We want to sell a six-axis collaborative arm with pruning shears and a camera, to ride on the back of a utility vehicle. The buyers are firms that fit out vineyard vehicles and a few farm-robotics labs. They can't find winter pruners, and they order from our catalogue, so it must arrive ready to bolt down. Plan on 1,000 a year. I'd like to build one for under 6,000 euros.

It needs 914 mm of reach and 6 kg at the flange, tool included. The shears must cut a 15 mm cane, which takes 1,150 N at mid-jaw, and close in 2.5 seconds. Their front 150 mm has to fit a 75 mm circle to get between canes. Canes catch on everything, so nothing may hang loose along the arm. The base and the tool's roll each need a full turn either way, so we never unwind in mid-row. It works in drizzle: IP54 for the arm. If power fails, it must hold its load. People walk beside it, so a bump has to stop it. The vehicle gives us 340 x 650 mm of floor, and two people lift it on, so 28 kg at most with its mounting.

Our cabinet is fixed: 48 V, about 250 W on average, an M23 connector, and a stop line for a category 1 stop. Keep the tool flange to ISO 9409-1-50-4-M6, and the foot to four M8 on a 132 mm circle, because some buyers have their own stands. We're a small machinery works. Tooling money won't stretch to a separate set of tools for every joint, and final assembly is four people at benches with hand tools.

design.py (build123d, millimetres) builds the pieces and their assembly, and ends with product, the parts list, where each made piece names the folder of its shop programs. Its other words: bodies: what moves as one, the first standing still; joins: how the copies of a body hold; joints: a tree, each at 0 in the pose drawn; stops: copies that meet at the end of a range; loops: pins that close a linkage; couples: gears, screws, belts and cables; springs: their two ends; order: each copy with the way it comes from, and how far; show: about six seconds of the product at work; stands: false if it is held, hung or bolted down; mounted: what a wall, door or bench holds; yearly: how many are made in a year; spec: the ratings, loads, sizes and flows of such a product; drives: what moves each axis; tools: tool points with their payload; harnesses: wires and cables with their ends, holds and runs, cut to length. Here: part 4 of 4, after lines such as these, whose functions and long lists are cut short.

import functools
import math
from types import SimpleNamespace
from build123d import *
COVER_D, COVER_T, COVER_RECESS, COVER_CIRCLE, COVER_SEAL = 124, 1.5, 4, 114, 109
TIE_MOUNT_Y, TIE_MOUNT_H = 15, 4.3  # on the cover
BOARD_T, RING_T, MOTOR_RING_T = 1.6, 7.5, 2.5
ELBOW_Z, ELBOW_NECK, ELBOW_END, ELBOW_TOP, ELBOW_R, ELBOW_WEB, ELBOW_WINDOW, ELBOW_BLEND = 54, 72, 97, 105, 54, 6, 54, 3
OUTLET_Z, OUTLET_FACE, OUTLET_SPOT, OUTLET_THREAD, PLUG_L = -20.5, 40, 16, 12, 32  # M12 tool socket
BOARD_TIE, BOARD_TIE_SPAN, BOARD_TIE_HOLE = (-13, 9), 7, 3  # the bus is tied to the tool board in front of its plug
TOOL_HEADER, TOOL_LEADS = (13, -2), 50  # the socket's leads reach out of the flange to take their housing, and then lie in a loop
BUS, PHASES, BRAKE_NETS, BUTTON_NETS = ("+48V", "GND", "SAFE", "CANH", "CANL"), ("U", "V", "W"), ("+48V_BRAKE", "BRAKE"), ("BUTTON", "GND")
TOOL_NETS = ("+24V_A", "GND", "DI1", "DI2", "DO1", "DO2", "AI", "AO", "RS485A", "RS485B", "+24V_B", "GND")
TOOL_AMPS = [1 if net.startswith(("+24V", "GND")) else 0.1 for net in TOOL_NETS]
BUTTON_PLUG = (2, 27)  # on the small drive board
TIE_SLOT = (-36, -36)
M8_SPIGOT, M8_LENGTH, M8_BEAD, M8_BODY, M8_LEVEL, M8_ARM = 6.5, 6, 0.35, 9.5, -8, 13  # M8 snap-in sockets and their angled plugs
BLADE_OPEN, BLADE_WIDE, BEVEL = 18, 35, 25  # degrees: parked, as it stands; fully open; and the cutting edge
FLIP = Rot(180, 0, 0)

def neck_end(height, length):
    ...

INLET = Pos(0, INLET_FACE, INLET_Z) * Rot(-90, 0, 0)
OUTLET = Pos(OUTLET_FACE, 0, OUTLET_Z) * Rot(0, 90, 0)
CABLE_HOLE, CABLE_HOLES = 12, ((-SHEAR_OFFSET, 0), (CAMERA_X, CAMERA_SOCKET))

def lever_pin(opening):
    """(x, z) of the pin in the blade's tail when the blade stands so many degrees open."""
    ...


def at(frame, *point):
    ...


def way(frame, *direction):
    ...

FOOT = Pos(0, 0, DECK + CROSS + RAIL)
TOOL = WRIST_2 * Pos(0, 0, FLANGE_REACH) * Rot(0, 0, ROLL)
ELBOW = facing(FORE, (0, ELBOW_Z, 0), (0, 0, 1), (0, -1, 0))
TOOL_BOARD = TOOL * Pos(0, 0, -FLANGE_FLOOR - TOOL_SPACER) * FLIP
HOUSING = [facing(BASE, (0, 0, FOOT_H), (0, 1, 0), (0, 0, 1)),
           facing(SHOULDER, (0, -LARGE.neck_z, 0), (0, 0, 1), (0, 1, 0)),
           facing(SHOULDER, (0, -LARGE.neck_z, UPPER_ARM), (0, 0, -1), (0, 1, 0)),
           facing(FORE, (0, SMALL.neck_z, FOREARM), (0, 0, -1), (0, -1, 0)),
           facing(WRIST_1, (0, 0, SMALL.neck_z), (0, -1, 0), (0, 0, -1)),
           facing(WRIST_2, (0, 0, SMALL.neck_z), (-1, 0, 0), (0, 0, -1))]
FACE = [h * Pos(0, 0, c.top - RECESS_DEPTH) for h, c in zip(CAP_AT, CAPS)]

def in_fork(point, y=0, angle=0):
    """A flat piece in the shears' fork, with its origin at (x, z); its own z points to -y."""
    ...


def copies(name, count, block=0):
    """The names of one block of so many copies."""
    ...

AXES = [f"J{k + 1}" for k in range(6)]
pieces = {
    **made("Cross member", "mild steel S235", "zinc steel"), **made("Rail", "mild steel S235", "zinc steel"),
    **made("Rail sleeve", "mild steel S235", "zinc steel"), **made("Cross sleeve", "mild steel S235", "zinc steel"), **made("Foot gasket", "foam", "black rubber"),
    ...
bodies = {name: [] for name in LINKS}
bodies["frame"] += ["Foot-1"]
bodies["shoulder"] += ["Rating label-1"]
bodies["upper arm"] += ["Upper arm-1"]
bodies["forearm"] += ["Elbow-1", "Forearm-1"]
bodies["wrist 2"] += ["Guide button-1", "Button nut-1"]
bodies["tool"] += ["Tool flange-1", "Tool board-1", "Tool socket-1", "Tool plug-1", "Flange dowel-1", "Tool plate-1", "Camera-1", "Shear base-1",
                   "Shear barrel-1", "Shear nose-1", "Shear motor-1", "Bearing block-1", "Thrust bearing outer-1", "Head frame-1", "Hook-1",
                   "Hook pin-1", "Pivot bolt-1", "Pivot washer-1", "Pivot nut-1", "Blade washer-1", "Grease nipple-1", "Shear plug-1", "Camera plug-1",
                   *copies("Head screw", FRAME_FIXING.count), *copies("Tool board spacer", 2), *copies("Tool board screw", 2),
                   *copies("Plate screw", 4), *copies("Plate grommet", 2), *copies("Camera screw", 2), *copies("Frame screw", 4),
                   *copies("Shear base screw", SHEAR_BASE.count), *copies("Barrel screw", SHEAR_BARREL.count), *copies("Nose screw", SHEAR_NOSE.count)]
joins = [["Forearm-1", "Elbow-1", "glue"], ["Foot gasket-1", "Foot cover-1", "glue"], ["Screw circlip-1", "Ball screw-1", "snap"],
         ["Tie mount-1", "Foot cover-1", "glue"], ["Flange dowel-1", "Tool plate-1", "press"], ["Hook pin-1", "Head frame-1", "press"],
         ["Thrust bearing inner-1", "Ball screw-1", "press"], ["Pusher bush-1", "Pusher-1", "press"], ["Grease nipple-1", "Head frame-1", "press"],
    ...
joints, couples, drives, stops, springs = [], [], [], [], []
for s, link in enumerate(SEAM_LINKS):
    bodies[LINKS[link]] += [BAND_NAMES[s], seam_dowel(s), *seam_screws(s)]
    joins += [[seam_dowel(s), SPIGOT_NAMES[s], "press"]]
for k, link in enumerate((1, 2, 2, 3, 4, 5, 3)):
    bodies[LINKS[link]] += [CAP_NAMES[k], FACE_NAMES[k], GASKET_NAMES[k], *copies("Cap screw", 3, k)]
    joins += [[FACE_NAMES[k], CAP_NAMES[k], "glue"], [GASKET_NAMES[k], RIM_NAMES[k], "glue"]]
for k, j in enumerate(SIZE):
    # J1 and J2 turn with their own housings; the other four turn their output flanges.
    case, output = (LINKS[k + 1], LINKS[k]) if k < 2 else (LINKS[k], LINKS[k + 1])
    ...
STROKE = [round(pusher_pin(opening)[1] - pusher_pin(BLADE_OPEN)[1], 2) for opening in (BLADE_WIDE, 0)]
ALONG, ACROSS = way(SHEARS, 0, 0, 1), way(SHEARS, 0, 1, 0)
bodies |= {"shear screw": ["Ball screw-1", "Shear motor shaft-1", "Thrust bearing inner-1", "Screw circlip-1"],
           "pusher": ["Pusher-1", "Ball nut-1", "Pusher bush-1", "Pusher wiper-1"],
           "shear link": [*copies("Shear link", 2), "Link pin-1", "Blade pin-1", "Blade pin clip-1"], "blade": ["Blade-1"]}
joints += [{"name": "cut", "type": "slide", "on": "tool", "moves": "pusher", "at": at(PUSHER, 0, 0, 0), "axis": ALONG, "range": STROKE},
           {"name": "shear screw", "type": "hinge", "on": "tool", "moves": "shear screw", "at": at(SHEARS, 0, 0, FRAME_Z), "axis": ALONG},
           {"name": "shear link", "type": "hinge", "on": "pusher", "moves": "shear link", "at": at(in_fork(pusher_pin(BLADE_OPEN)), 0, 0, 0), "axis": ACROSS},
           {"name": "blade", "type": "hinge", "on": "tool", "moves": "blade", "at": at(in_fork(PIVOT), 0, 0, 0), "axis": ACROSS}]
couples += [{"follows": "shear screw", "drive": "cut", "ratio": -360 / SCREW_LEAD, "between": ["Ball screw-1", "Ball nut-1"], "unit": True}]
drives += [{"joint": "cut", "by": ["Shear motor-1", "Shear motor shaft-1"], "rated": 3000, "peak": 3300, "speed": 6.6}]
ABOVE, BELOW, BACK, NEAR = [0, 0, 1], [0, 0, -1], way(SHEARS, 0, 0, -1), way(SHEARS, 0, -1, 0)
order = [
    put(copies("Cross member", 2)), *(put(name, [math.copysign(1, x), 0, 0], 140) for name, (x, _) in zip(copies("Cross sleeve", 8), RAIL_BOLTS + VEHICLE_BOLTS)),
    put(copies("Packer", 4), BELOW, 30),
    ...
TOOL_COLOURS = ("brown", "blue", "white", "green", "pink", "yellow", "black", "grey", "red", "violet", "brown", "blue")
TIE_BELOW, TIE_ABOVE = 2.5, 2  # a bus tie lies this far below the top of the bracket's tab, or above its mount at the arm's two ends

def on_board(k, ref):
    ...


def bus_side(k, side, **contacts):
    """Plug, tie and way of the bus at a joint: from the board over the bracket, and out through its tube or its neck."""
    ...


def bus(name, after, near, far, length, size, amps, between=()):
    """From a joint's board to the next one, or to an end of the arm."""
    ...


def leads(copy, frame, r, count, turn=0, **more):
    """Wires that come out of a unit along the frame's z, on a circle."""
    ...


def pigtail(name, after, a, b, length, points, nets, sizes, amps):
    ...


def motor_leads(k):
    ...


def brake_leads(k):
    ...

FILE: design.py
def tool_cables():
    """One ready-moulded set: from the tool's plug to a tap on the camera, and on to the shears' motor, which draws on both supply pairs."""
    def path(*points):
        return [at(TOOL, *p) for p in points]

    def outlet(hole, angle):
        place = TOOL * Pos(CABLE_HOLES[hole]) * Rot(0, 0, angle) * neck_end(M8_LEVEL, M8_ARM)
        return {"at": at(place, 0, 0, 0), "out": way(place, 0, 0, 1)}

    def cable(name, a, b, pins, run, **more):
        cores = [[TOOL_NETS[pin - 1], str(first), str(n), TOOL_COLOURS[n - 1], TOOL_AMPS[pin - 1]]
                 for n, (first, pin) in enumerate(zip(pins, used), 1)]
        return {"name": name, "after": "Camera plug-1", "ends": {"a": a, "b": b}, "runs": [["a", *run, "b"]], **more,
                "cables": [{"kind": "6x0.14 twisted-pair cable", "d": 4.4, "from": "a", "to": "b", "cores": cores}]}

    used = (1, 2, 11, 12, 9, 10)
    plug = {"on": "Tool socket-1", "drawn": "Tool plug-1", "by": "M12 12", "at": at(TOOL * OUTLET, 0, 0, PLUG_L), "out": way(TOOL, 1, 0, 0), "after": "Tool plug-1"}
    tie = {"tie": "Tool plate-1", "at": at(TOOL, TIE_SLOT[0], TIE_SLOT[1] - 4, -2.8), "along": way(TOOL, -1, 0.2, 0)}
    return [cable("Tool cable", plug, {"on": "Camera-1", "drawn": "Camera plug-1", "by": "M8 6", **outlet(1, 0)}, used,
                  [145, *path((95, 4, -26), (118, 6, -28), (130, -5, -15), (118, -17, -2), (95, -14, -4))]),
            cable("Shear cable", {"on": "Camera plug-1", "by": "mould", **outlet(1, -90)}, {"on": "Shear motor-1", "drawn": "Shear plug-1", "by": "M8 6", **outlet(0, -90)},
                  range(1, 7), [114, *path((54, -41, -8), (30, -49, -7), (-10, -46, -4)), "tie", 52, *path((-62, -33, -6))], holds={"tie": tie})]


BASE_END = SimpleNamespace(end=leads("Base socket-1", FOOT * INLET * Pos(0, 0, -8) * FLIP, 3.5, len(BUS)), length=62, loop=[at(FOOT, 0, 36, 44), at(FOOT, 0, 29, 14)],
                           hold={"tie": "Tie mount-1", "at": at(FOOT, 0, TIE_MOUNT_Y, COVER_RECESS + TIE_MOUNT_H + TIE_ABOVE), "along": [0, 1, 0], "after": "Tie mount-1"},
                           onward=[at(FOOT, 0, -6, 18), at(FOOT, 0, -6, 45)])
FLANGE_END = SimpleNamespace(end={"board": "Tool board-1", "ref": "J1"}, length=9.5, loop=[],
                             hold={"tie": "Tool board-1", "at": at(TOOL_BOARD, *BOARD_TIE, BOARD_T + TIE_ABOVE), "along": way(TOOL_BOARD, 0, 1, 0)},
                             onward=[at(TOOL_BOARD, *p) for p in ((-10, 19, 6), (0, 20, 7), (3, 11, 7), (0, 2, 10), (0, 0, 16))])
harnesses = [
    bus("Base", "@joint 1", bus_side(0, "tube"), BASE_END, 245, "AWG20", 5.2),
    bus("Shoulder", "@joint 2", bus_side(0, "neck"), bus_side(1, "tube"), 243, "AWG20", 4.5),
    bus("Upper arm", "@joint 3", bus_side(1, "neck"), bus_side(2, "neck"), 478, "AWG20", 3.5),
    bus("Forearm", "@joint 4", bus_side(2, "tube"), bus_side(3, "neck", amps=8.5), 588, "AWG20", 2.5,
        [at(ELBOW, 0, 0, 25), at(ELBOW, 15, 0, ELBOW_Z - 5), at(ELBOW, ELBOW_NECK, 0, ELBOW_Z)]),
    bus("Wrist 1", "@joint 5", bus_side(3, "tube"), bus_side(4, "neck"), 197, "AWG24", 2),
    bus("Wrist 2", "@joint 6", bus_side(4, "tube"), bus_side(5, "neck"), 197, "AWG24", 1.6),
    bus("Flange", "@joint 6", bus_side(5, "tube"), FLANGE_END, 173, "AWG24", 1.2),
    *(motor_leads(k) for k in range(6)), *(brake_leads(k) for k in range(6)),
    pigtail("Button", "@flange", leads("Guide button-1", FACE[5] * Pos(0, 0, -12) * FLIP, 2, 2), on_board(5, "J5"), 110,
            [at(HOUSING[5], -5, -12, 124), at(HOUSING[5], -15, 3, 120), at(HOUSING[5], *BUTTON_PLUG, 110)],
            BUTTON_NETS, ["AWG28 silicone white", "AWG28 silicone black"], [0.01] * 2),
    # The socket is screwed in with bare crimps on its leads; they take their housing outside the flange.
    pigtail("Tool socket", "Tool socket-1", leads("Tool socket-1", TOOL * OUTLET * Pos(0, 0, -7) * FLIP, 2.5, 12),
            {"board": "Tool board-1", "ref": "J2", "fitted_in_place": True, "after": "Tool board-1"}, TOOL_LEADS,
            [at(TOOL_BOARD, *p) for p in ((26, 4, 5), (24, 15, 5), (18, 20, 5), (13, 14, 5))],
            TOOL_NETS, [f"AWG26 PTFE flex {colour}" for colour in TOOL_COLOURS], TOOL_AMPS),
    *tool_cables()]

product = {
    "name": "Six-axis collaborative arm with pruning shears",
    "yearly": 1000,
    "pieces": pieces, "bodies": bodies, "joins": joins, "joints": joints, "couples": couples, "drives": drives, "stops": stops, "springs": springs,
    "loops": [{"between": ["shear link", "blade"], "at": at(in_fork(lever_pin(BLADE_OPEN)), 0, 0, 0), "axis": ACROSS}],
    "tools": [{"on": "Tool flange-1", "at": at(TOOL, 0, 0, 0), "payload_kg": 6}],
    "order": order, "harnesses": harnesses,
    "show": [{"move": {"cut": STROKE[0], "J2": 6, "J3": -8, "J4": 6}, "seconds": 0.9},
             {"move": {"J2": -4, "J3": 9, "J4": -3}, "seconds": 0.7},
             {"move": {"cut": STROKE[1]}, "seconds": 1.9},
             {"move": {"cut": STROKE[0], "J1": 40, "J2": 32, "J3": -14, "J4": 22, "J5": -45, "J6": 90}, "seconds": 1.9},
             {"move": {"J2": 20, "J3": 6, "J4": 14}, "seconds": 0.7},
             {"move": {"cut": STROKE[1]}, "seconds": 1.9},
             {"move": {"cut": 0, **dict.fromkeys(AXES, 0)}, "seconds": 1.4}],
    "spec": {"grams": 23100, "volts": 48, "watts": 250, "ip": 54, "mates": [["Tool flange-1", "PCD 50"], ["Foot-1", "PCD 132"]],
             "work": [{"drive": "cut", "by": "motor", "out": "blade", "travel": BLADE_WIDE, "newtons": 1150 * 43, "rated": 3000}],
             "loads": [{"on": "Tool flange-1", "newtons": 60, "way": BELOW, "at": at(TOOL, 0, 0, 0)}]},
    "stands": False, "mounted": copies("Cross member", 2)}
